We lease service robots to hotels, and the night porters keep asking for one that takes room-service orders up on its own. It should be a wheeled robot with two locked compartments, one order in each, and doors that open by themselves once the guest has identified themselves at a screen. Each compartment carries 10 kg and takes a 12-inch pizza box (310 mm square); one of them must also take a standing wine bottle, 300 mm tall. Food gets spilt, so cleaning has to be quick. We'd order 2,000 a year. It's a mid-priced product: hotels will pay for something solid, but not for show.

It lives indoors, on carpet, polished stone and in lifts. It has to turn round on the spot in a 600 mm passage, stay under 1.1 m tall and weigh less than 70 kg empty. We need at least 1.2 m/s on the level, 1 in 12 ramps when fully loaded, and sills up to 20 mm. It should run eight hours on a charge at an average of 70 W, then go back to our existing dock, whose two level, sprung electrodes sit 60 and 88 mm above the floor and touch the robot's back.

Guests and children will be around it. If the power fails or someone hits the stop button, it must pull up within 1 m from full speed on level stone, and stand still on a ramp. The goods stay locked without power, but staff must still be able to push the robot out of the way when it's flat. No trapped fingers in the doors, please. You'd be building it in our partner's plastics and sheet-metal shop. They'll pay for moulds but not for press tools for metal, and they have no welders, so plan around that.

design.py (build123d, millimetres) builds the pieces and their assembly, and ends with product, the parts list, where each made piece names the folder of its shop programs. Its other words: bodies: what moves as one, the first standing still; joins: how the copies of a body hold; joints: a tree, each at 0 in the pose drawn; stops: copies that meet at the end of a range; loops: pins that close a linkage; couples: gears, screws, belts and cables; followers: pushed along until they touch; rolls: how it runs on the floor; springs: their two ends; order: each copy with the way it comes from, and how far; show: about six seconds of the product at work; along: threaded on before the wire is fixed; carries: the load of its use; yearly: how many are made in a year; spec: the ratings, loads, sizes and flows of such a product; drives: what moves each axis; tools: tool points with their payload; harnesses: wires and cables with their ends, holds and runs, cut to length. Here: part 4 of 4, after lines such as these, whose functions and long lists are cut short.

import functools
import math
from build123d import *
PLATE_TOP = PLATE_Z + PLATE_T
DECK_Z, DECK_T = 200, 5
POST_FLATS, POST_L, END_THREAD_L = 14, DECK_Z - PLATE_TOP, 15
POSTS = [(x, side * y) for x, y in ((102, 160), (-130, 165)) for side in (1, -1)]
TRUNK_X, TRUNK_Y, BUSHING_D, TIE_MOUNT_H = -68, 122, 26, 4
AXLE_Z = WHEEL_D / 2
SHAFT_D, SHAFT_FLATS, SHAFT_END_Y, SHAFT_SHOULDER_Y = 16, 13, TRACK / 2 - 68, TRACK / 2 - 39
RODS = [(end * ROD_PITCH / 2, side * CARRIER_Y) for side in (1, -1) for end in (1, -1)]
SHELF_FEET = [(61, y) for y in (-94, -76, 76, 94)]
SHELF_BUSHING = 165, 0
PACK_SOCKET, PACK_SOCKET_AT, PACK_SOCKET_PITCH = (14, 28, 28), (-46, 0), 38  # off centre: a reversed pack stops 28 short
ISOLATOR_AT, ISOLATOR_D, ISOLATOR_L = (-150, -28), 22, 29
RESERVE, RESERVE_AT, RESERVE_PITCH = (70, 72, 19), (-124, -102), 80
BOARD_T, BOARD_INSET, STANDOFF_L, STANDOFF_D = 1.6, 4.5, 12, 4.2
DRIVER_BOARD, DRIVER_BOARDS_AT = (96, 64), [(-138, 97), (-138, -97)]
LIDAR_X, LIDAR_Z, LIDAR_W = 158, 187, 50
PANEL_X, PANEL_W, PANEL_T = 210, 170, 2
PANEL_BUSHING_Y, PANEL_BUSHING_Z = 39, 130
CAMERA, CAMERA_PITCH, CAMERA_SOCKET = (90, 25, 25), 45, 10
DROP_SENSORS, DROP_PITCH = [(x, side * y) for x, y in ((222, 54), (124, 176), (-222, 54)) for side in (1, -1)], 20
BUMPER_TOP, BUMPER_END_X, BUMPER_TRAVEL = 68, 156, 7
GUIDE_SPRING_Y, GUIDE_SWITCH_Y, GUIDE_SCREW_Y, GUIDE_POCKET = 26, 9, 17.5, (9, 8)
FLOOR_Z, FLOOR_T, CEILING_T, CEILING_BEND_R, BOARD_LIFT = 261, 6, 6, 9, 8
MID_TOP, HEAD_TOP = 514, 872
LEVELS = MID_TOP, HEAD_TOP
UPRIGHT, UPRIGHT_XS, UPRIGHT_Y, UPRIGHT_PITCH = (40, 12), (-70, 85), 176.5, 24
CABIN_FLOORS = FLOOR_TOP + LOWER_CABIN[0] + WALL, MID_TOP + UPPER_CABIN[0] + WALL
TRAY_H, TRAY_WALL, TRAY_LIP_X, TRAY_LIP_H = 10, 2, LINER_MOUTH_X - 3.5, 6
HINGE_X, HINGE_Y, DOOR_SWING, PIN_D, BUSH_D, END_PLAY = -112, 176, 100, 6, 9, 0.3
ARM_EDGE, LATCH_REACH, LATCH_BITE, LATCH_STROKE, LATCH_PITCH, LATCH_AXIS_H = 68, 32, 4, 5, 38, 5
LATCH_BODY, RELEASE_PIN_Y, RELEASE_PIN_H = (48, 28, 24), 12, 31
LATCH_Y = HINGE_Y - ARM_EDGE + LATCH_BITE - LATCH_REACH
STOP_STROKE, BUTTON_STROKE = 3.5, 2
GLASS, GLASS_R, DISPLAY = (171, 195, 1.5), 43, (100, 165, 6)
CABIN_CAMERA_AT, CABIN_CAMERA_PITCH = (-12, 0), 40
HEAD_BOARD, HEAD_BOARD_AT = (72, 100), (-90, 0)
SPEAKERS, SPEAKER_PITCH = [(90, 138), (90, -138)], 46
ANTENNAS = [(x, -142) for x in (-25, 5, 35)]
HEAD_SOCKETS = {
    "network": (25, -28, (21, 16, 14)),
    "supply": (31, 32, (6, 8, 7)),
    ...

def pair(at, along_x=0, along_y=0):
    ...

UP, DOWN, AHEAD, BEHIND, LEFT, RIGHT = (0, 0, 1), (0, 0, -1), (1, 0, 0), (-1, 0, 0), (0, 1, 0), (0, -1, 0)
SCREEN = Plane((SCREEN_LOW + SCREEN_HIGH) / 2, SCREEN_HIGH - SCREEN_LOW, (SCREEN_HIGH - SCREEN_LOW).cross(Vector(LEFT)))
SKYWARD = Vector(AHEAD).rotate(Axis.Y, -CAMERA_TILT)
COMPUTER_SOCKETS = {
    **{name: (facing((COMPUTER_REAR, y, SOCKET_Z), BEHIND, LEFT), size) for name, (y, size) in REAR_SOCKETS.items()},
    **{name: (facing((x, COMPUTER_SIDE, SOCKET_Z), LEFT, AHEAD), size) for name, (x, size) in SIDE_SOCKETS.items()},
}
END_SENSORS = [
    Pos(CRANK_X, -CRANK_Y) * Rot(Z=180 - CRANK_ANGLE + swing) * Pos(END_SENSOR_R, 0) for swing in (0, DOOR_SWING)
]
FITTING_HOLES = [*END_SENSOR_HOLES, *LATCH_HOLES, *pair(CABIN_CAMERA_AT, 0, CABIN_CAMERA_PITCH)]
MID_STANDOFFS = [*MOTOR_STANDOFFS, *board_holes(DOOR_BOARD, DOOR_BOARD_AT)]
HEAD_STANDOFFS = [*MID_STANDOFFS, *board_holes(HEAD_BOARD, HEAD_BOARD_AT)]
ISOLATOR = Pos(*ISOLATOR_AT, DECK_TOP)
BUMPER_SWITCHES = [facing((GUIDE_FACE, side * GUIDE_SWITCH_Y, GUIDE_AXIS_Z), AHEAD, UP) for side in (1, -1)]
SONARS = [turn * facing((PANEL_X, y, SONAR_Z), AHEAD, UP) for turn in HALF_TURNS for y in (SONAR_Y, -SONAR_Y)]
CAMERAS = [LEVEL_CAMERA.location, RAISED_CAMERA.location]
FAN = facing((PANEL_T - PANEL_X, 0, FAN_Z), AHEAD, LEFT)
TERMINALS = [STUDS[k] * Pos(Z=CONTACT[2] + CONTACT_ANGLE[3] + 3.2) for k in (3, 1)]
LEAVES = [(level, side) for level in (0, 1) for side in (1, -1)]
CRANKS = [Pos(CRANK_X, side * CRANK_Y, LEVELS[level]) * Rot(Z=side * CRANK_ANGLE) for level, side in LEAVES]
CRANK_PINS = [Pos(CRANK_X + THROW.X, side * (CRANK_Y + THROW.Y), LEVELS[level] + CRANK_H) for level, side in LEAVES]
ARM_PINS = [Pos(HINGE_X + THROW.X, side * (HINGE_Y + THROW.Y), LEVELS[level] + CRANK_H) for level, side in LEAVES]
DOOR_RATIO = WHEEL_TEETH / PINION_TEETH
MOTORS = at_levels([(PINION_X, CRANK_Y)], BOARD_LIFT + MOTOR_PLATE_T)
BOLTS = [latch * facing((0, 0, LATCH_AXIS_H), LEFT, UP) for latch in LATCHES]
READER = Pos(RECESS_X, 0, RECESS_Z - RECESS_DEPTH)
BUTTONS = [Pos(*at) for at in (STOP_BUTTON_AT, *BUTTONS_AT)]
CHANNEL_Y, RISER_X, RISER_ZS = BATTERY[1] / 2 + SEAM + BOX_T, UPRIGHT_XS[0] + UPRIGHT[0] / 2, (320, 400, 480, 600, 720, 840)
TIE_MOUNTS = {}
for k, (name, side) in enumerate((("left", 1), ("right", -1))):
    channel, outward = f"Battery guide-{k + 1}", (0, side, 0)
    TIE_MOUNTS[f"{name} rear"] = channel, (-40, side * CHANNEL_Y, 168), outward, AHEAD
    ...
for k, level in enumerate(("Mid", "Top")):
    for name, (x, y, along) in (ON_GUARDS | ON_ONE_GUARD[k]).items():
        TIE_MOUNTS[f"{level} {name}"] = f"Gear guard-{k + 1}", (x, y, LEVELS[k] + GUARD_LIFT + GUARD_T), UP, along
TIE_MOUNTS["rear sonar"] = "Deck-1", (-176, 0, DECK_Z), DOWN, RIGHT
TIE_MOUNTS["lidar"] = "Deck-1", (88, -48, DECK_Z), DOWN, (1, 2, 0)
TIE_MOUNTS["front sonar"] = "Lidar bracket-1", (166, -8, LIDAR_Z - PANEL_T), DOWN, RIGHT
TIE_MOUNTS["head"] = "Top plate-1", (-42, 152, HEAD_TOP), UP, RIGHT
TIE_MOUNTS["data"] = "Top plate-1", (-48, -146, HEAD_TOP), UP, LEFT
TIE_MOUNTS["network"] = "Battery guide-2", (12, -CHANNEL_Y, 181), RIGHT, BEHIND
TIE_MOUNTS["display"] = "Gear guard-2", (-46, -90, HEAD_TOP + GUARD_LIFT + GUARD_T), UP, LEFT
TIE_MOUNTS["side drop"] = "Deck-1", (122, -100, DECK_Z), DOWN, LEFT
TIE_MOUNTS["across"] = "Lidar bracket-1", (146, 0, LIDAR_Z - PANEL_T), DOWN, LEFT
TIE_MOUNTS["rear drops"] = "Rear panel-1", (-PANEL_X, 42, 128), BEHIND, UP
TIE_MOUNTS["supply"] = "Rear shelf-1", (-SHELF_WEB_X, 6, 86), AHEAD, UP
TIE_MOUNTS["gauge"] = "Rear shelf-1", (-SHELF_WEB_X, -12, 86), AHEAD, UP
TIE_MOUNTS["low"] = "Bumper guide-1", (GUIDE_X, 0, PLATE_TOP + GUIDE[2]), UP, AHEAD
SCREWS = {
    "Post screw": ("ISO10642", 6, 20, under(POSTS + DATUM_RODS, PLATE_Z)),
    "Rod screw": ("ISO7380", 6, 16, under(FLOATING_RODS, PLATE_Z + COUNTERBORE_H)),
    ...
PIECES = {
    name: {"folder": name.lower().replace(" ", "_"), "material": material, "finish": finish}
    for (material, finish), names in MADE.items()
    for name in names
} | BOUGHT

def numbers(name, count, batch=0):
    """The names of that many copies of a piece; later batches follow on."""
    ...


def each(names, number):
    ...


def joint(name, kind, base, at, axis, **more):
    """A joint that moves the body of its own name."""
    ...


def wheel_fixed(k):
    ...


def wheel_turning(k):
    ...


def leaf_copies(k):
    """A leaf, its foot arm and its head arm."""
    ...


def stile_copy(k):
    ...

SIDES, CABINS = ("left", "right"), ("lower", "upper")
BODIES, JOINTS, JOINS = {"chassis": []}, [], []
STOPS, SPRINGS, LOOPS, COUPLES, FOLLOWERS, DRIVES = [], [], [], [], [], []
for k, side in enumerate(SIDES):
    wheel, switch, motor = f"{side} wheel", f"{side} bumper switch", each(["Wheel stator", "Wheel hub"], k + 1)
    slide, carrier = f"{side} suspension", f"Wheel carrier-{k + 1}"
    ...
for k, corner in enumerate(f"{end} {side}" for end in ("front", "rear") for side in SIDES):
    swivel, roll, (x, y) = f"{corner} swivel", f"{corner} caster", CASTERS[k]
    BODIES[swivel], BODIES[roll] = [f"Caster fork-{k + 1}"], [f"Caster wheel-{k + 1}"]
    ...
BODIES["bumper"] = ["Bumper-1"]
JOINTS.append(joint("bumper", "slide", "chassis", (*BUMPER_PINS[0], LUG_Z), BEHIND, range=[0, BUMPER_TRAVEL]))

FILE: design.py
STOPS += [
    {"joint": "bumper", "at": 0, "between": ["Bumper-1", "Bumper pin-2"]},
    {"joint": "bumper", "at": BUMPER_TRAVEL, "between": ["Bumper-1", "Bumper guide-1"]},
]

for name, copy, place, stroke in zip(
    ("stop button", "power button", "release button", "isolator"),
    ("Stop knob-1", "Button cap-1", "Release cap-1", "Isolator cap-1"),
    (*BUTTONS, ISOLATOR),
    (STOP_STROKE, BUTTON_STROKE, BUTTON_STROKE, BUTTON_STROKE),
):
    BODIES[name] = [copy]
    JOINTS.append(joint(name, "slide", "chassis", place.position, DOWN, range=[0, stroke]))

# A door's axis is its left crank wheel: each leaf turns through the same angle, by a parallelogram.
UNLATCHED = [{f"{cabin} {side} latch": LATCH_STROKE for side in SIDES} for cabin in CABINS]
for k, (level, side) in enumerate(LEAVES):
    cabin, axis, z = CABINS[level], (0, 0, -side), LEVELS[level]
    leaf, link, latch = (f"{cabin} {SIDES[k % 2]} {what}" for what in ("leaf", "link", "latch"))
    crank = f"{cabin} door" if side > 0 else f"{cabin} right crank"
    driven = {"range": [0, DOOR_SWING], "after": UNLATCHED[level]} if side > 0 else {}
    BODIES[leaf] = [*leaf_copies(k), stile_copy(k), *numbers("Hinge bush", 2, k), f"Link pin-{k + 5}"]
    BODIES[leaf] += numbers("Stile screw", 4, k) + numbers("Leaf screw", 8, k)
    BODIES[crank] = each(["Crank wheel", "Crank insert", "Link pin"], k + 1)
    BODIES[link], BODIES[latch] = [f"Door link-{k + 1}", *numbers("Link bush", 2, k)], [f"Latch bolt-{k + 1}"]
    JOINS += [[bush, f"Door link-{k + 1}", "press"] for bush in numbers("Link bush", 2, k)]
    JOINS += [[bush, arm, "press"] for bush, arm in zip(numbers("Hinge bush", 2, k), leaf_copies(k)[1:])]
    JOINS.append([*each(["Crank insert", "Crank wheel"], k + 1), "press"])  # knurled and set hot
    JOINTS += [
        joint(crank, "hinge", "chassis", CRANKS[k].position, axis, **driven),
        joint(leaf, "hinge", "chassis", (HINGE_X, side * HINGE_Y, z), axis, range=[0, DOOR_SWING]),
        joint(link, "hinge", crank, CRANK_PINS[k].position, axis),
        joint(latch, "slide", "chassis", BOLTS[k].position, (0, -side, 0), range=[0, LATCH_STROKE]),
    ]
    LOOPS.append({"between": [link, leaf], "at": list(ARM_PINS[k].position), "axis": list(axis)})
    DRIVES.append({"joint": latch, "by": each(["Latch", "Latch bolt"], k + 1), "rated": 6, "peak": 15, "speed": 100})

for k, cabin in enumerate(CABINS):
    door, pinion = f"{cabin} door", f"{cabin} pinion"
    left, right = numbers("Crank wheel", 2, k)
    BODIES[pinion] = train = each(["Motor shaft", "Pinion hub", "Tolerance ring", "Pinion"], k + 1)
    BODIES[f"{cabin} left leaf"].append(f"{cabin.title()} seal-1")
    BODIES[f"{cabin} right crank"].append(f"Magnet-{k + 1}")
    # The ring's sprung waves slip when a leaf is forced, before the teeth or the worm are harmed
    JOINS += [[inner, outer, "press"] for inner, outer in zip(train, train[1:])]
    JOINS += [[f"{cabin.title()} seal-1", f"{cabin.title()} left leaf-1", "glue"], [f"Magnet-{k + 1}", right, "press"]]
    JOINTS.append(joint(pinion, "hinge", "chassis", MOTORS[k].position, UP))
    COUPLES += [
        {"follows": f"{cabin} right crank", "drive": door, "ratio": 1, "between": [right, left]},
        {"follows": pinion, "drive": door, "ratio": DOOR_RATIO, "between": [f"Pinion-{k + 1}", left]},
    ]
    DRIVES.append({"joint": door, "by": each(["Door motor", "Motor shaft"], k + 1), "rated": 1.7, "peak": 4, "speed": 48})

# Of the pressed pieces, standoffs and studs are self-clinching, and inserts are knurled and set hot
# Screen, seals, edge guards, pad, antennas and tie mounts are held by their adhesive tape
for names, host, how in (
    (numbers("Shelf standoff", 4), "Front shelf-1", "press"),
    (numbers("Shelf standoff", 16)[4:], "Rear shelf-1", "press"),
    (numbers("Guard standoff", 4, 1), "Top plate-1", "press"),
    (numbers("Mid standoff", len(MID_STANDOFFS)) + numbers("Guard standoff", 4), "Mid plate-1", "press"),
    (numbers("Top standoff", len(HEAD_STANDOFFS)) + numbers("Door stop", 2, 1), "Top plate-1", "press"),
    (numbers("Door stop", 2), "Mid plate-1", "press"),
    (numbers("Skin dowel", 6), "Floor plate-1", "press"),
    (numbers("Contact stud", 2), "Charging contact-1", "press"),
    (numbers("Contact stud", 2, 1), "Charging contact-2", "press"),
    (numbers("Lid standoff", 2), "Deck-1", "press"),
    (numbers("Hatch standoff", 4), "Floor plate-1", "press"),
    (numbers("Shell hook", 2), "Rear shell-1", "glue"),
    (numbers("Grommet", 2), "Deck-1", "press"),
    (["Grommet-3"], "Front shelf-1", "press"),
    (["Grommet-4"], "Rear panel-1", "press"),
    (["Skirt-1"], "Bottom plate-1", "glue"),
    (["Left edge guard-1"], "Left skin-1", "glue"),
    (["Right edge guard-1"], "Right skin-1", "glue"),
    (["Battery pad-1"], "Battery lid-1", "glue"),
    (["Camera window-1"], "Front shell-1", "glue"),
    (["Screen-1", "Reader cup-1"], "Top cap-1", "glue"),
    (numbers("Antenna", 3), "Top plate-1", "glue"),
    (["Spill tray-1"], "Lower liner-1", "rests"),
    (["Spill tray-2"], "Upper liner-1", "rests"),
):
    JOINS += [[name, host, how] for name in names]
JOINS += [[f"Tie mount-{k + 1}", mount[0], "glue"] for k, mount in enumerate(TIE_MOUNTS.values())]

# ---------------------------------------------------------------- Order of assembly


def put(names, way=UP, travel=30):
    return {"put": [names] if isinstance(names, str) else names, "from": list(way), "travel": travel}


def led_in(name, *path):
    return {"put": [name], "path": [list(move) for move in path]}


def drive_in(job, count=None, batch=0):
    """Screws of one job, each along its own axis."""
    _, _, length, places = SCREWS[job]
    count = count or len(places)
    return put(numbers(job, count, batch), places[batch * count].z_axis.direction, length + 2)


def stick_mounts(host):
    mounts = {f"Tie mount-{k + 1}": way for k, (copy, _, way, _) in enumerate(TIE_MOUNTS.values()) if copy == host}
    return put(list(mounts), next(iter(mounts.values())), 20)


def group(name, first, *steps):
    return {"group": name, "steps": [{"put": [first] if isinstance(first, str) else first}, *steps]}


def shelf_steps(k):
    """A shelf with its panel of sensors and its casters, which go down through their wells."""
    end, way = (("Front", Vector(AHEAD)), ("Rear", Vector(BEHIND)))[k]
    casters = [each(["Caster plate", "Caster fork", "Caster wheel"], 2 * k + n) for n in (1, 2)]
    standoffs = numbers("Shelf standoff", 16)
    on_panel = (
        [
            put("Depth camera-1", AHEAD), drive_in("Camera screw", 2),
            put("Depth camera-2", SKYWARD), drive_in("Camera screw", 2, 1),
        ],
        [
            put("Fan-1", AHEAD), drive_in("Fan screw"), put(numbers("Fan nut", 4), AHEAD),
            put("Grommet-4", BEHIND), stick_mounts("Rear panel-1"),
        ],
    )[k]
    return [
        group(
            f"{end} sensors", f"{end} panel-1", *on_panel,
            put(numbers("Sonar", 2, k), way), put(numbers("Sonar nut", 2, k), -way),
        ),
        group(
            f"{end} bogie", f"{end} shelf-1",
            put(standoffs[4:] if k else standoffs[:4], DOWN),
            put(f"@{end} sensors"), drive_in("Panel screw", 2, k), *([stick_mounts("Rear shelf-1")] if k else []),
            *[put(caster, DOWN, 90) for caster in casters], drive_in("Caster screw", 8, k),
        ),
        put(f"@{end} bogie", UP, 120), drive_in("Shelf screw", len(SHELF_FEET), k),
    ]


def wheel_steps(k):
    """A carrier slides onto its front rod and places the rear one; the wheel goes in from below, as when it is changed."""
    wheel, bushings = wheel_fixed(k) + wheel_turning(k), numbers("Ball bushing", 4, k)
    stack = bushings[::2], numbers("Bushing spacer", 2, k), bushings[1::2]
    return [
        group(f"carrier {k + 1}", f"Wheel carrier-{k + 1}", *[put(layer, UP, 90) for layer in stack]),
        put(numbers("Droop buffer", 2, k), UP, 170), put(f"@carrier {k + 1}", UP, 150),
        put(f"Guide rod-{2 * k + 2}", UP, 110), drive_in("Rod screw", 1, k),
        put(wheel, DOWN, 150), put(f"Shaft clamp-{k + 1}", DOWN, 90), drive_in("Clamp screw", 4, k),
    ]


def battery_steps():
    """The pack goes down through the lower cabin's floor, with the isolator off until the robot is closed."""
    return [
        put("Battery-1", UP, 250), group("lid", "Battery lid-1", put("Battery pad-1", DOWN)),
        put("@lid", UP, 80), drive_in("Lid screw"), put("Battery hatch-1"), drive_in("Hatch screw"),
    ]


def ceiling_steps(k):
    """A cabin's liner and tray, and the plate over it with the door drive."""
    n, plate = k + 1, ("Mid", "Top")[k]
    cranks = [
        group(f"crank {c}", f"Crank wheel-{c}", put([f"Crank insert-{c}", *magnet]))
        for c, magnet in ((2 * k + 1, []), (2 * k + 2, [f"Magnet-{n}"]))
    ]
    pressed = numbers(f"{plate} standoff", len((MID_STANDOFFS, HEAD_STANDOFFS)[k]))
    return [
        put(f"{CABINS[k].title()} liner-1", UP, 650), drive_in("Liner screw", 4, k),
        *([] if k else battery_steps()), put(f"Spill tray-{n}", UP, 650),
        *cranks,
        group(f"clutch {n}", f"Pinion hub-{n}", put(f"Tolerance ring-{n}"), put(f"Pinion-{n}")),
        group(
            f"gearmotor {n}", each(["Door motor", "Motor shaft"], n),
            put(f"Motor plate-{n}", DOWN), drive_in("Motor screw", 4, k), put(f"@clutch {n}", DOWN),
        ),
        group(
            f"{plate} drive", f"{plate} plate-1", put(pressed + numbers("Guard standoff", 4, k), DOWN, 40),
            put(f"@crank {2 * k + 1}"), put(f"@crank {2 * k + 2}"), put(numbers("Crank axle", 2, k)),
            put(f"@gearmotor {n}"), drive_in("Motor plate screw", 3, k),
            *[put(each(["Latch", "Latch bolt"], 2 * k + side)) for side in (1, 2)],
            put([f"Cabin camera-{n}", *numbers("End sensor", 2, k)]),
            drive_in("Fitting screw", len(FITTING_HOLES), k), put(f"Door board-{n}"), drive_in("Door board screw", 4, k),
        ),
        put(f"@{plate} drive", UP, 400), *[drive_in(f"{plate} plate screw", 2 * n, side) for side in (0, 1)],
    ]


def leaf_steps(k):
    """A leaf is built on its stile and arms and slid in from behind, then linked to its crank."""
    (leaf, *arms), (level, side) = leaf_copies(k), LEAVES[k]
    seal = [put(f"{CABINS[level].title()} seal-1", RIGHT)] if side > 0 else []
    return [
        group(
            f"leaf {k + 1}", stile_copy(k), put(arms, BEHIND), drive_in("Stile screw", 4, k),
            put(leaf, BEHIND, 60), drive_in("Leaf screw", 8, k), put(numbers("Hinge bush", 2, k), DOWN, 10), *seal,
        ),
        led_in(f"@leaf {k + 1}", (0, side * 5.5, 0), (-150, 0, 0)),
        led_in(f"Hinge pin-{k + 1}", (0, 0, 60), (0, side * 80, 0)),
        group(f"link {k + 1}", f"Door link-{k + 1}", put(numbers("Link bush", 2, k))), put(f"@link {k + 1}", UP, 10),
        put([f"Link pin-{k + 1}", f"Link pin-{k + 5}"], UP, 10),
    ]


def guard_steps(k):
    guard = f"Gear guard-{k + 1}"
    return [put(numbers("Door stop", 2, k)), put(guard), drive_in("Guard screw", 4, k), stick_mounts(guard)]


ORDER = [
    {"put": ["Bottom plate-1"]}, put("Skirt-1", DOWN),
    put(numbers("Sill skid", 2), DOWN), drive_in("Skid screw"),
    put(numbers("Post", len(POSTS)) + numbers("Guide rod", len(RODS))[::2]), drive_in("Post screw"),
    put(numbers("Side rail", 2)), drive_in("Rail screw"),
    put(numbers("Drop sensor", len(DROP_SENSORS))), drive_in("Drop sensor screw"),
    put("Battery socket-1"), drive_in("Socket screw"),
    group(
        "bumper unit", "Bumper guide-1", stick_mounts("Bumper guide-1"),
        *[put(each(["Bumper switch", "Switch plunger"], n), AHEAD) for n in (1, 2)],
    ),
    put(numbers("Bumper washer", 3)),
    *[group(f"bumper pin {n}", f"Bumper pin-{n}", put(f"Bumper washer-{n + 3}", DOWN)) for n in (1, 2, 3)],
    put("@bumper pin 1"), put("@bumper unit"), drive_in("Guide screw"), put(numbers("Guide nut", 2)),
    put(numbers("Bumper spring", 2), AHEAD), put("Bumper-1", AHEAD, 120),
    put("@bumper pin 2", UP, 50), put("@bumper pin 3", UP, 50),
    *[group(f"contact {k}", f"Charging contact-{k + 1}", put(numbers("Contact stud", 2, k), BEHIND)) for k in (0, 1)],
    group(
        "charger", "Contact block-1",
        put("@contact 0", BEHIND), put("@contact 1", BEHIND), put(numbers("Contact nut", 4), AHEAD),
    ),
    put("@charger"), drive_in("Block screw"),
    *shelf_steps(0), *shelf_steps(1), put("Grommet-3", UP, 15),
    put(["Power board-1", "Safety controller-1", *numbers("Wheel driver", 2)]), drive_in("Board screw"),
    put("Navigation computer-1"), drive_in("Computer screw"), put(numbers("Terminal nut", 2), AHEAD, 8),
    *wheel_steps(0), *wheel_steps(1),
    put(numbers("Spring seat", 4), UP, 70), put(numbers("Wheel spring", 4), UP, 70), put(numbers("Spring seat", 4, 1)),
    group("scanner", "Lidar bracket-1", put("Lidar-1"), drive_in("Lidar screw"), stick_mounts("Lidar bracket-1")),
    *[group(f"channel {n}", f"Battery guide-{n}", stick_mounts(f"Battery guide-{n}")) for n in (1, 2)],
    group(
        "deck", "Deck-1", put(numbers("Lid standoff", 2), DOWN),
        put(numbers("Bridge", 2) + numbers("Grommet", 2)), drive_in("Bridge screw"), stick_mounts("Deck-1"),
        put(["Isolator-1", "Isolator cap-1"], UP, 40), put("Isolator nut-1", DOWN),
        put("Reserve pack-1", DOWN), drive_in("Reserve screw"),
        put(numbers("Stop post", 2), DOWN), drive_in("Stop post screw"), put(numbers("Rubber buffer", 2), DOWN),
        put("@channel 1", DOWN), put("@channel 2", DOWN), drive_in("Box screw"),
        put("@scanner", DOWN, 80), drive_in("Lidar bracket screw"),
    ),
    put("@deck", UP, 180), drive_in("Deck screw"),
    # In service the shells are drawn off level, the front one first, the rear one along the rails; the column stays on
    group("rear cover", "Rear shell-1", put("Shell hook-1", RIGHT), put("Shell hook-2", LEFT)),
    put("Front shell-1", UP, 250), put("Camera window-1", SKYWARD), put("@rear cover", UP, 250),
    put("Slot liner-1", UP, 110), drive_in("Shell screw"),
    group(
        "column", "Floor plate-1", put(numbers("Hatch standoff", 4), DOWN),
        put(numbers("Skin dowel", 6) + numbers("Upright", 4)), drive_in("Upright screw"),
    ),
    put("@column", UP, 60), drive_in("Floor screw"), stick_mounts("Upright-1"), stick_mounts("Upright-3"),
    *ceiling_steps(0), *leaf_steps(0), *leaf_steps(1), put(numbers("Hinge spacer", 2)), *guard_steps(0),
    *ceiling_steps(1), *leaf_steps(2), *leaf_steps(3), *guard_steps(1), stick_mounts("Top plate-1"),
    led_in("Middle hinge pin-1", (0, 0, 35), (0, 80, 0)), led_in("Middle hinge pin-2", (0, 0, 35), (0, -80, 0)),
    put(["Display computer-1", *numbers("Speaker", 2), *numbers("Antenna", 3)]),
    drive_in("Head board screw"), drive_in("Speaker screw"),
    group("left side", "Left skin-1", put("Left edge guard-1", LEFT)),
    group("right side", "Right skin-1", put("Right edge guard-1", RIGHT)),
    led_in("@left side", (0, 0, 4.5), (8, 0, 44), (0, 120, 0)),
    led_in("@right side", (0, 0, 4.5), (8, 0, 44), (0, -120, 0)),
    led_in("Front skin-1", (0, 0, 4.5), (60, 0, 0)),
    drive_in("Skin screw"),
    group(
        "head", "Top cap-1", put("Screen-1", SCREEN.z_dir),
        put("Reader cup-1"), put("Fingerprint reader-1"), put("Reader nut-1", DOWN),
        put(["Stop button-1", "Stop knob-1"]), put(["Push button-1", "Button cap-1"]),
        put(["Release button-1", "Release cap-1"]), put(numbers("Button nut", 3), DOWN),
    ),
    put("@head", UP, 80), drive_in("Cap screw", 2), drive_in("Cap screw", 2, 1),
]

# ---------------------------------------------------------------- Wiring

# The nets of each plug, from pin 1 on
CAN_PINS = "CANH CANL GND"
PAIR_PINS = "CANH CANL"
LINK_PINS = f"{PAIR_PINS} +12V +5V GND ARM ENABLE SENSE_STOP SENSE_RELEASE SENSE_PACK SENSE_DRIVE SENSE_DOCK"
DRIVE_BUS_PINS = f"{PAIR_PINS} +24V GND SAFE RELEASE"
DOOR_SUPPLY_PINS, STOP_PINS = "+24V GND DOORS", "STOP_FEED STOP_1 STOP_FEED STOP_2"
DOOR_BUS_PINS = f"{PAIR_PINS} {DOOR_SUPPLY_PINS}"
TRUNK_PINS = f"{DOOR_BUS_PINS} +12V GND {STOP_PINS} BUTTONS POWER_ON RESCUE RELEASE"
WHEEL_SENSOR_PINS, BRAKE_PINS = "+5V GND HALL_A HALL_B HALL_C ENC_A ENC_B", "BRAKE GND"
SONAR_PINS = [f"+5V GND PING_{k} ECHO_{k}" for k in (1, 2, 3, 4)]
DROP_PINS = [f"+5V GND DROP_{k + 1}" for k in range(len(DROP_SENSORS))]
LOW_SENSOR_PINS = f"{DROP_PINS[0]} {DROP_PINS[1]} BUMP_1 GND BUMP_2 GND"
DOOR_MOTOR_PINS = "MOTOR_A MOTOR_B +5V GND ENC_A ENC_B"
LATCH_PINS = "DOORS LATCH_1 DOORS LATCH_2"
END_SENSOR_PINS = "+5V GND END_SHUT +5V GND END_OPEN"
SIGNAL_COLOURS = "white", "yellow", "green", "blue", "grey", "violet", "brown"

# Cut list: the free lengths of each harness, from end or hold to the next, in the order of its runs
FREE_LENGTHS = {
    "Battery lead": [47, 110, 100, 60],
    "Battery gauge": [50, 135],
    "Reserve lead": [95],
    "Drive supply left": [75],
    "Drive bus left": [70],
    "Wheel lead left": [200, 80, 80],
    "Drive supply right": [85],
    "Drive bus right": [70],
    "Wheel lead right": [200, 70, 95],
    "Charging lead": [70, 24, 60],
    "Fan lead": [60],
    "Signal loom": [73, 130, 110, 65, 95, 105, 105, 115, 140, 125, 85, 145],
    "Drop lead left": [75, 100],
    "Drop lead right": [75, 120, 110, 100],
    "Computer supply": [95, 75, 85],
    "Computer bus": [120],
    "Sonar lead 1": [55],
    "Sonar lead 2": [95, 95],
    "Camera cable level": [80],
    "Camera cable raised": [110],
    "Lidar supply": [100],
    "Lidar network": [120, 66],
    "Low sensors": [95, 50, 55, 55, 75, 75],
    "Mid motor lead": [105, 85],
    "Mid latch lead": [55, 150, 100, 100],
    "Mid end sensors": [100, 105, 60, 120],
    "Top motor lead": [105, 85],
    "Top latch lead": [55, 150, 100, 100],
    "Top end sensors": [100, 105, 60, 120],
    "Power trunk": [310, 85, 85, 44, 85, 56, 60, 125, 125, 58, 65, 150, 150, 100, 120, 95],
    "Data trunk": [115, 290, 85, 85, 125, 125, 125, 62, 63, 80, 150, 120, 110],
    "Upper camera cable": [125],
    "Reader lead": [90, 125],
    "Screen cable": [110],
    "Speaker lead left": [100, 100],
    "Speaker lead right": [105, 90],
    "Antenna lead 1": [135],
    "Antenna lead 2": [150],
    "Antenna lead 3": [170],
}
HARNESSES = []


def socket(board, ref, **more):
    return {"board": board, "ref": ref, **more}


def end(copy, by, at, out, row=None, **more):
    return {"on": copy, "by": by, "at": list(at), "out": list(out), **more} | ({"row": list(row)} if row else {})


def computer_end(name, by):
    place = COMPUTER_SOCKETS[name][0]
    return end("Navigation computer-1", by, place.position, place.z_axis.direction, place.x_axis.direction, keyed="label")


def head_end(name, by, **more):
    x, y, (length, width, height) = HEAD_SOCKETS[name]
    at = HEAD_BOARD_AT[0] + x, HEAD_BOARD_AT[1] + y, HEAD_TOP + BOARD_LIFT + BOARD_T + height
    return end("Display computer-1", by, at, UP, AHEAD if length >= width else LEFT, keyed="label", **more)


def sonar_end(k):
    return end(f"Sonar-{k + 1}", "lead", (SONARS[k] * Pos(Z=-10)).position, -SONARS[k].z_axis.direction)


def drop_end(k):
    x, y = DROP_SENSORS[k]
    return end(f"Drop sensor-{k + 1}", "lead", (x - math.copysign(5.5, x), y, PLATE_TOP + 14), UP)


def mount(name):
    return f"Tie mount-{list(TIE_MOUNTS).index(name) + 1}"


def ties(bundle_d, *names, **more):
    holds = {}
    for name in names:
        _, at, normal, along = TIE_MOUNTS[name]
        at = Vector(at) + Vector(normal) * (TIE_MOUNT_H + bundle_d / 2)
        holds[name] = {"tie": mount(name), **fork(at, along), **more}
    return holds


def fork(at, along):
    return {"at": list(at), "along": list(along)}


def wires(nets, a="a", b="b", size="AWG26", amps=0.1, pins=(1, 1)):
    """One wire for each net, on pins that count up from the given ones."""
    out = []
    for k, net in enumerate(nets.split()):
        supply = net.startswith(("+", "BAT", "DRIVE", "DOORS", "CHARGE"))
        colour = "black" if net == "GND" else "red" if supply else SIGNAL_COLOURS[(pins[0] + k) % len(SIGNAL_COLOURS)]
        out.append([net, f"{a}.{pins[0] + k}", f"{b}.{pins[1] + k}", f"{size} {colour}", amps])
    return out

def cable(kind, d, a="a", b="b", amps=0.1):
    return {"kind": kind, "d": d, "from": a, "to": b, "amps": amps}


def can_pair(a, b):
    """The bus, on pins 1 and 2 of both plugs."""
    cores = [[net, pin, pin, colour, 0.1] for net, pin, colour in zip(PAIR_PINS.split(), "12", ("yellow", "green"))]
    return {"kind": "2x0.14 twisted pair, 120 ohm", "d": 2.4, "from": a, "to": b, "cores": cores}


def run(*way, **more):
    return {"via": way, **more}


def harness(name, after, ends, runs, conductors, holds=None):
    """Writes the cut list's length behind each end or hold of a run."""
    lengths, laid = iter(FREE_LENGTHS.get(name, ())), []
    for one in runs:
        via = []
        for stop in one["via"][:-1]:
            via += [stop, next(lengths, 0)] if isinstance(stop, str) else [list(stop)]
        laid.append(one | {"via": [*via, one["via"][-1]]})
    singles, cables = ([c for c in conductors if isinstance(c, kind)] for kind in (list, dict))
    HARNESSES.append(
        {"name": name, "after": after, "ends": ends, "holds": holds or {}, "runs": laid, "wires": singles, "cables": cables}
    )


def jumper(name, after, a, b, way, conductors, holds=None, **more):
    harness(name, after, {"a": a, "b": b}, [run("a", *way, "b", **more)], conductors, holds)


# Base: the short leads go in before the deck, those that are tied to the battery guides after it
POWER, CONTROL, OPEN_BASE, DECKED = "Power board-1", "Safety controller-1", "Computer screw-1", "Deck screw-1"
pack_tails = [
    end("Battery socket-1", "lead", (PACK_SOCKET_AT[0] - PACK_SOCKET[0] / 2, y, PLATE_TOP + 16), BEHIND, LEFT) for y in (6, -9)
]
isolator_tail = end("Isolator-1", "lead", (ISOLATOR * Pos(ISOLATOR_D / 2 - 0.5, 0, 6 - ISOLATOR_L)).position, AHEAD, LEFT)
harness(
    "Battery lead", DECKED, {"pack": pack_tails[0], "isolator": isolator_tail, "board": socket(POWER, "J1")},
    [
        run("pack", "supply", (-66, 5, 150), "fork"),
        run("fork", (-136, 18, 178), "board"), run("fork", (-116, -14, 180), "isolator"),
    ],
    wires("GND", "pack", "board", "AWG12 silicone", 17)
    + wires("BAT_CELLS", "pack", "isolator", "AWG12 silicone", 17, (2, 1))
    + wires("BAT", "isolator", "board", "AWG12 silicone", 17, (2, 2)),
    ties(7.5, "supply") | {"fork": fork((-92, 2, 178), BEHIND)},
)
jumper(
    "Battery gauge", DECKED, pack_tails[1], socket(POWER, "J11"),
    ["gauge", (-74, -18, 140), (-96, -22, 158)], wires(PAIR_PINS), ties(2.3, "gauge"), cover="twisted",
)
reserve_tail = end("Reserve pack-1", "lead", (RESERVE_AT[0] - RESERVE[0] / 2, RESERVE_AT[1] + 24, DECK_Z - 12), BEHIND, LEFT)
jumper(
    "Reserve lead", DECKED, socket(POWER, "J12"), reserve_tail,
    [(-168, -64, 160), (-176, -76, 180)], wires("RESERVE GND", "a", "b", "AWG24", 0.8, (2, 1)),
)
for k, (name, side) in enumerate((("left", 1), ("right", -1))):
    driver, y = f"Wheel driver-{k + 1}", DRIVER_BOARDS_AT[k][1]
    jumper(
        f"Drive supply {name}", OPEN_BASE,
        socket(POWER, f"J{k + 2}", keyed="male plug"), socket(driver, "J1", keyed="female plug"),
        [(-121, (y - 8 + side * 52) / 2, 158)], wires(f"GND DRIVE_{'LR'[k]}>DRIVE", "a", "b", "AWG16 silicone", 7),
    )
    jumper(
        f"Drive bus {name}", OPEN_BASE, socket(POWER, f"J{k + 7}"), socket(driver, "J4"),
        [(-172, side * 77, 142)], wires(DRIVE_BUS_PINS, amps=0.5), cover="twisted",
    )
    harness(
        f"Wheel lead {name}", DECKED,
        {
            "motor": end(f"Wheel stator-{k + 1}", "lead", (0, side * SHAFT_END_Y, AXLE_Z), (0, -side, 0), pitch=0.7),
            "phases": socket(driver, "J2", out=list(AHEAD)), "sensors": socket(driver, "J3"),
        },
        [
            run("motor", (24, side * 74, 84), (54, side * 74, 116), (20, side * 74, 148), f"{name} wheel", cover="braid"),
            run(f"{name} wheel", (-62, side * 78, 140), (-62, y + 5 - side * 6, 124), "phases"),
            run(f"{name} wheel", (-82, (y - 13) * 0.9, 144), "sensors"),
        ],
        wires("U V W", "motor", "phases", "AWG16 silicone", 7)
        + wires(WHEEL_SENSOR_PINS, "motor", "sensors", pins=(4, 1))
        + wires(BRAKE_PINS, "motor", "sensors", amps=0.4, pins=(11, 8)),
        ties(8, f"{name} wheel"),
    )
harness(
    "Charging lead", OPEN_BASE,
    {
        "board": socket(POWER, "J4"),
        "plus": end("Contact stud-4", "ring M4", TERMINALS[0].position, (0, -1, 2), AHEAD),
        "minus": end("Contact stud-2", "ring M4", TERMINALS[1].position, (0, -1, 1), AHEAD),
    },
    [
        run("board", (-186, -42, 142), (-PANEL_X, -PANEL_BUSHING_Y, PANEL_BUSHING_Z + 3), "fork"),
        run("fork", "plus"), run("fork", (-227, -41, 88), "minus"),
    ],
    wires("CHARGE", "board", "plus", "AWG18 silicone", 5) + wires("GND", "board", "minus", "AWG18 silicone", 5, (2, 1)),
    {"fork": fork((-226, -36, 118), DOWN)},
)
jumper(
    "Fan lead", OPEN_BASE, socket(POWER, "J10"), end("Fan-1", "lead", (FAN * Pos(10, 19, 10)).position, AHEAD, LEFT),
    [(-176, 4, 150)], wires("+12V GND"),
)
harness(
    "Signal loom", DECKED,
    {
        "power": socket(POWER, "J6"), "link": socket(CONTROL, "J1"), "sonars": socket(CONTROL, "J4"),
        "right": sonar_end(2), "left": sonar_end(3),
        "drops": socket(CONTROL, "J8"), "left drop": drop_end(4), "right drop": drop_end(5),
    },
    [
        run("left rear", "left front", cover="tape"),
        run("left rear", (-78, 60, 168), (-84, 20, 156), "power", cover="twisted"),
        run("left rear", "fork"), run("fork", "left"), run("fork", (-172, 45, 185), "rear sonar", (-176, -55, 170), "right"),
        run("left front", (88, 70, 158), "link", cover="twisted"), run("left front", (88, 92, 160), "sonars"),
        run("left front", (105, 92, 166), "drops"),
        run("fork", (-190, 52, 176), (-214, 43, 168), "rear drops"),
        run("rear drops", "left drop"), run("rear drops", (-214, 24, 96), (-214, -40, 78), "right drop"),
    ],
    [can_pair("power", "link")]
    + wires(LINK_PINS, "power", "link", "AWG24", 0.6)[2:5]
    + wires(LINK_PINS, "power", "link")[5:]
    + wires(SONAR_PINS[2], "sonars", "right")
    + wires(SONAR_PINS[3], "sonars", "left", pins=(5, 1))
    + wires(DROP_PINS[4], "drops", "left drop")
    + wires(DROP_PINS[5], "drops", "right drop", pins=(4, 1)),
    ties(8.5, "left rear", "left front") | ties(2.3, "rear sonar") | ties(3.5, "rear drops")
    | {"fork": fork((-145, 70, 170), BEHIND)},
)
DROP_WAYS = [(122, 145, 158)], [(116, -148, 180), "side drop", "across", (148, 44, 166)]
for k, (name, (x, y), way) in enumerate(zip(SIDES, POSTS, DROP_WAYS)):
    post = {"post": {"tie": f"Post-{k + 1}", **fork((x + POST_FLATS / 2 + 1.5, y, 120), UP)}}
    jumper(
        f"Drop lead {name}", DECKED, drop_end(k + 2), socket(CONTROL, f"J{k + 9}", keyed="label"),
        ["post", *way], wires(DROP_PINS[k + 2]), post | ties(2.3, *[stop for stop in way if stop in TIE_MOUNTS]),
    )
jumper(
    "Computer supply", DECKED, socket(POWER, "J5"), computer_end("supply", "Micro-Fit 2x1"),
    [(-86, -60, 164), "right rear", "right front", (72, -68, 140)], wires("+12V_PC GND", "a", "b", "AWG20", 1.7),
    ties(3.5, "right rear", "right front"),
)
jumper(
    "Computer bus", OPEN_BASE, socket(CONTROL, "J6"), computer_end("bus", "JST XH 3"),
    [(130, 32, 134), (144, 0, 114)], wires(CAN_PINS), cover="twisted",
)
jumper("Sonar lead 1", OPEN_BASE, socket(CONTROL, "J2", keyed="label"), sonar_end(0), [(174, 71, 144)], wires(SONAR_PINS[0]))
jumper(
    "Sonar lead 2", DECKED, socket(CONTROL, "J3", keyed="label"), sonar_end(1),
    [(166, 32, 166), "front sonar", (172, -55, 162)], wires(SONAR_PINS[1]), ties(2.3, "front sonar"),
)
for k, (name, way) in enumerate((("level", [(150, -10, 136)]), ("raised", [(128, 2, 126)]))):
    port = CAMERAS[k] * Pos(CAMERA_SOCKET, 0)
    back = end(f"Depth camera-{k + 1}", "USB-C", port.position, -port.z_axis.direction, LEFT)
    jumper(f"Camera cable {name}", OPEN_BASE, computer_end(name, "USB-A"), back, way, [cable("USB cable", 3.5, amps=0.4)])
lidar_tails = [end("Lidar-1", "lead", (LIDAR_X - LIDAR_W / 2, y, LIDAR_Z + 5), BEHIND) for y in (10, -10)]
jumper(
    "Lidar supply", DECKED, socket(CONTROL, "J7"), lidar_tails[0],
    [(108, 28, 175)], wires("+12V GND", "a", "b", "AWG24", 0.3),
)
jumper(
    "Lidar network", DECKED, computer_end("lidar", "RJ45"), lidar_tails[1],
    [(60, -84, 142), (72, -80, 180), "lidar", (105, -20, 193)], [cable("slim Cat6", 3.5)], ties(3.5, "lidar"),
)
switch_tails = [(place * Pos(Z=-24)).position for place in BUMPER_SWITCHES]
harness(
    "Low sensors", OPEN_BASE,
    {
        "board": socket(CONTROL, "J5", fitted_in_place=True),
        **{f"drop {k}": drop_end(k) for k in (0, 1)},
        **{f"bump {k}": end(f"Bumper switch-{k + 1}", "lead", switch_tails[k], BEHIND) for k in (0, 1)},
    },
    [
        run("board", (155, 30, 136), (*SHELF_BUSHING, 112), "fork"), run("fork", "low"),
        *[run("fork", (170, side * GUIDE_SWITCH_Y, 60), f"bump {k}") for k, side in enumerate((1, -1))],
        *[run("low", (217, side * 28, 72), f"drop {k}") for k, side in enumerate((1, -1))],
    ],
    [wire for k in (0, 1) for wire in wires(DROP_PINS[k], "board", f"drop {k}", pins=(3 * k + 1, 1))]
    + [wire for k in (0, 1) for wire in wires(f"BUMP_{k + 1} GND", "board", f"bump {k}", pins=(2 * k + 7, 1))],
    ties(3, "low") | {"fork": fork((*SHELF_BUSHING, 90), DOWN)},
)

# Door drives: the leads are tied to the gear guards
for k, (name, z) in enumerate(zip(("Mid", "Top"), LEVELS)):
    board, after = f"Door board-{k + 1}", mount(f"{name} middle")
    motor_tail = end(f"Door motor-{k + 1}", "lead", (MOTORS[k] * Pos(-10, -72, 10.5)).position, BEHIND, UP)
    latch_tails = {
        SIDES[n]: end(f"Latch-{2 * k + n + 1}", "lead", (*at, z + 17), AHEAD, LEFT)
        for n, at in enumerate(pair((HINGE_X + LATCH_BODY[1] / 2, 0), 0, 2 * (LATCH_Y - 8)))
    }
    shut, wide = (end(f"End sensor-{2 * k + n + 1}", "lead", (END_SENSORS[n] * Pos(4, 0, z + 7)).position, UP) for n in (0, 1))
    jumper(
        f"{name} motor lead", after, socket(board, "J3"), motor_tail,
        [(52, 110, z + 29), f"{name} motor", (116, -12, z + 21)], wires(DOOR_MOTOR_PINS, amps=0.3), ties(3, f"{name} motor"),
    )
    harness(
        f"{name} latch lead", after, {"board": socket(board, "J4"), **latch_tails},
        [
            run("board", (-22, 114, z + 26), f"{name} left latch", (-6, 0, z + 20), f"{name} right latch", cover="twisted"),
            run(f"{name} left latch", (-40, 62, z + 21), (-72, 78, z + 19), "left"),
            run(f"{name} right latch", (-72, -78, z + 19), "right"),
        ],
        wires("DOORS LATCH_1", "board", "left", amps=0.25) + wires("DOORS LATCH_2", "board", "right", amps=0.25, pins=(3, 1)),
        ties(2.3, f"{name} left latch", f"{name} right latch"),
    )
    harness(
        f"{name} end sensors", after, {"board": socket(board, "J5"), "shut": shut, "open": wide},
        [
            run("board", (22, 104, z + 28), f"{name} middle", f"{name} sensors"),
            run(f"{name} sensors", (54, -106, z + 21), "shut"),
            run(f"{name} sensors", (75, -88, z + 20), (136, -76, z + 21), "open"),
        ],
        wires("+5V GND END_SHUT", "board", "shut") + wires("+5V GND END_OPEN", "board", "open", pins=(4, 1)),
        ties(3, f"{name} middle", f"{name} sensors"),
    )

# Trunks: through the deck's bushings and the pillars, then up the rear uprights behind the side skins.
# They are plugged in and led through the deck before shells and column go on, and tied up later
OPEN_BAY, OPEN_HEAD = mount("Mid camera"), "Speaker screw-1"


def riser(side):
    way = (TRUNK_X, TRUNK_Y - 2, 200), (TRUNK_X + 8, TRUNK_Y + 2, 222), (-38, 134, 236), (-31, 158, 244), (-32, 174, 268)
    return [(x, side * y, z) for x, y, z in way]


def button_end(copy, by, k, length):
    return end(copy, by, (BUTTONS[k] * Pos(Z=-length)).position, DOWN, AHEAD, keyed="label")


LEFT_TIES, RIGHT_TIES = ([f"{side} {z}" for z in RISER_ZS] for side in SIDES)
harness(
    "Power trunk", OPEN_HEAD,
    {
        "power": socket(POWER, "J9", after=DECKED),
        "lower in": socket("Door board-1", "J1", after=OPEN_BAY, keyed="label"),
        "lower out": socket("Door board-1", "J2", after=OPEN_BAY, keyed="label"),
        "upper in": socket("Door board-2", "J1", keyed="label"),
        "display": head_end("supply", "JST XH 2"),
        "stop": button_end("Stop button-1", "JST XH 4", 0, 26),
        "on": button_end("Push button-1", "JST PH 2", 1, 18),
        "release": button_end("Release button-1", "JST PH 2", 2, 18),
    },
    [
        run("power", (-98, 46, 172), (-88, 74, 182), (-76, 102, 182), *riser(1), *LEFT_TIES[:3], cover="braid"),
        run(LEFT_TIES[2], "mid"), run("mid", LEFT_TIES[3]),
        run("mid", (-30, 156, MID_TOP + 29), "lower in"), run("mid", (-16, 166, MID_TOP + 29), "lower out"),
        run(*LEFT_TIES[3:], (-41, 174, HEAD_TOP - 2), "head", cover="braid"),
        run("head", (-34, 134, HEAD_TOP + 30), "upper in"),
        run("head", (-48, 118, HEAD_TOP + 32), (-56, 52, HEAD_TOP + 38), "display"),
        run(
            "head", (-38, 124, HEAD_TOP + 24), (-8, 74, HEAD_TOP + 26), "Top stop", (96, 84, HEAD_TOP + 20), "stop",
            cover="twisted",
        ),
        run("head", (-48, 130, HEAD_TOP + 20), (-92, 113, HEAD_TOP + 20), "on"),
        run("head", (-45, 128, HEAD_TOP + 23), (-68, 110, HEAD_TOP + 24), "release"),
    ],
    [can_pair("power", "lower in"), can_pair("lower out", "upper in")]
    + wires(DOOR_SUPPLY_PINS, "power", "lower in", "AWG22", 1.6, (3, 3))
    + wires(DOOR_SUPPLY_PINS, "lower out", "upper in", "AWG22", 0.8, (3, 3))
    + wires("+12V GND", "power", "display", "AWG24", 1.3, (6, 1))
    + wires(STOP_PINS, "power", "stop", amps=1, pins=(8, 1))
    + wires("BUTTONS POWER_ON", "power", "on", pins=(12, 1))
    + wires("RESCUE RELEASE", "power", "release", amps=0.8, pins=(14, 1)),
    ties(7, *LEFT_TIES, "head") | ties(2.3, "Top stop") | {"mid": fork((-40, UPRIGHT_Y, MID_TOP + 8), UP)},
)
camera_tails = [
    end(f"Cabin camera-{k + 1}", "lead", (CABIN_CAMERA_AT[0] - 11, -15, z + 7), RIGHT) for k, z in enumerate(LEVELS)
]
harness(
    "Data trunk", OPEN_HEAD,
    {
        "base": computer_end("network", "RJ45") | {"after": DECKED}, "head": head_end("network", "RJ45"),
        "camera": camera_tails[0], "video": head_end("lower camera", "JST GH 5"),
    },
    [
        run("base", (54, -86, 134), (44, -74, 170), "network", (-40, -76, 182), (-64, -100, 180), *riser(-1), RIGHT_TIES[0]),
        run(*RIGHT_TIES, (-42, -174, HEAD_TOP - 2), "data", "display"),
        run("camera", (-21, -48, MID_TOP + 18), "Mid camera", (-35, -168, MID_TOP + 24), RIGHT_TIES[3]),
        run("display", (-52, -64, HEAD_TOP + 44), (-60, -50, HEAD_TOP + 68), "head"),
        run("display", (-46, -28, HEAD_TOP + 42), "video"),
    ],
    [cable("slim Cat6", 3.5, "base", "head"), cable("USB cable", 2.8, "camera", "video", 0.3)],
    ties(3.5, "network", after=DECKED) | ties(3.5, *RIGHT_TIES[:3]) | ties(6, *RIGHT_TIES[3:], "data", "display")
    | ties(2.8, "Mid camera", after=OPEN_BAY),
)

# Head
jumper(
    "Upper camera cable", OPEN_HEAD, camera_tails[1], head_end("upper camera", "JST GH 5"),
    [(-22, -38, HEAD_TOP + 24), (-34, -14, HEAD_TOP + 50)], [cable("USB cable", 2.8, amps=0.3)],
)
jumper(
    "Reader lead", OPEN_HEAD, head_end("reader", "JST GH 4"),
    end("Fingerprint reader-1", "JST GH 4", (READER * Pos(Z=-15)).position, DOWN, LEFT),
    [(-46, 16, HEAD_TOP + 28), "Top reader", (65, -28, HEAD_TOP + 24), (98, -8, HEAD_TOP + 22)],
    wires("+5V GND TX>RX RX>TX"), ties(2.3, "Top reader"),
)
jumper(
    "Screen cable", OPEN_HEAD, head_end("screen", "FFC 40"),
    end("Screen-1", "FFC 40", SCREEN.from_local_coords((-25, 0, -GLASS[2] - DISPLAY[2])), -SCREEN.z_dir, LEFT),
    [(-126, 0, HEAD_TOP + 30), (-144, 0, HEAD_TOP + 42), (-110, 0, HEAD_TOP + 54)],
    [cable("FFC 40-way 0.5 pitch", 0.3, amps=0.4)],
)
for k, (name, side) in enumerate((("left", 1), ("right", -1))):
    x, y = SPEAKERS[k]
    jumper(
        f"Speaker lead {name}", OPEN_HEAD, head_end(f"{name} speaker", "JST PH 2"),
        end(f"Speaker-{k + 1}", "lead", (x - 10, y - side * 19, HEAD_TOP + 15), (0, -side, 0), AHEAD),
        [(-60, side * 56, HEAD_TOP + 30), f"Top {name} speaker", (68, side * 96, HEAD_TOP + 19)],
        wires("SPK_P SPK_N", amps=0.5), ties(2, f"Top {name} speaker"), cover="twisted",
    )
for k, (x, y) in enumerate(ANTENNAS):
    jumper(
        f"Antenna lead {k + 1}", OPEN_HEAD, head_end(f"antenna {k + 1}", "U.FL", exit=list(RIGHT)),
        end(f"Antenna-{k + 1}", "lead", (x - 5, y + 6, HEAD_TOP + 7), UP),
        [(9 * k - 92, -70, HEAD_TOP + 20), (x - 22, -118, HEAD_TOP + 26)], [cable("coax", 1.13)],
    )

product = {
    "name": "Hotel delivery robot",
    "yearly": 2000,
    "pieces": PIECES,
    "bodies": BODIES,
    "joins": JOINS,
    "joints": JOINTS,
    "stops": STOPS,
    "loops": LOOPS,
    "couples": COUPLES,
    "followers": FOLLOWERS,
    "springs": SPRINGS,
    "drives": DRIVES,
    "rolls": {
        "along": list(AHEAD),
        "wheels": [
            [body, copy] for body, names in BODIES.items() for copy in names if copy.startswith(("Tyre", "Caster wheel"))
        ],
    },
    "tools": [{"on": f"Spill tray-{k + 1}", "at": [0, 0, z + TRAY_WALL], "payload_kg": 10} for k, z in enumerate(CABIN_FLOORS)],
    "carries": [{"on": [tray], "newtons": 100} for tray in numbers("Spill tray", 2)],
    # Rails, all from the power board: battery 25.2 V 20 A; behind the drive relay, drive left and right 25.2 V 10 A each
    # and doors 25.2 V 2.5 A; behind the safe relay, gate drivers and brake coils 25.2 V 1.5 A; logic of wheel drivers and
    # door boards 25.2 V 0.75 A; computer 12 V 3 A; lidar, fan and display 12 V 2.5 A; logic 5 V 1 A; charging 29.4 V 7.5 A.
    # The stop button's first contact drops the drive relay: wheels, door motors and latches. Its second cuts the wheels'
    # gate drivers and lets the brakes close. The safety controller can open both, and reads drive, pack and dock back.
    # Hub motors, their brakes, Hall sensors and encoders: wheel drivers, by the wheel leads.
    # The isolator lies in the pack's plus lead, ahead of every fuse and board; a finger reaches it in the slot, at the rear.
    # While it is held, the release button feeds the brake coils, so that staff can push the robot: from the pack or, if that
    # is flat, tripped, isolated or out, from the reserve pack, 24 V 0.8 A, by the reserve lead and a diode.
    # The pack's fuel gauge and thermistor: on the CAN bus, by the battery gauge lead.
    # Door motors with their encoders, latches and end sensors: door boards, by the motor, latch and end sensor leads.
    # Stop, power and release buttons: power board, by the power trunk. Fan: power board, by its lead.
    # Sonars, drop sensors and bumper switches: safety controller, by the signal loom, sonar leads and low sensor loom.
    # Lidar and depth cameras: navigation computer, by Ethernet and USB.
    # Cabin cameras, screen, reader, speakers and antennas: display computer, by the data trunk and their own leads.
    "harnesses": HARNESSES,
    "order": ORDER,
    "show": [
        {"move": {"roll": 500}, "seconds": 1.5},
        {"move": UNLATCHED[0] | UNLATCHED[1], "seconds": 0.2},
        {"move": {"upper door": DOOR_SWING, "lower door": DOOR_SWING}, "seconds": 2.2},
        {"move": {"upper door": 0, "lower door": 0}, "seconds": 2.2},
        {"move": dict.fromkeys(UNLATCHED[0] | UNLATCHED[1], 0), "seconds": 0.2},
        {"move": {"roll": 0, **{body: 180 for body in BODIES if body.endswith("swivel")}}, "seconds": 1.5},
    ],
    "spec": {"size": [490, 420, 975], "grams": 63000, "volts": 25.2, "watts": 70, "run_hours": 8},
}
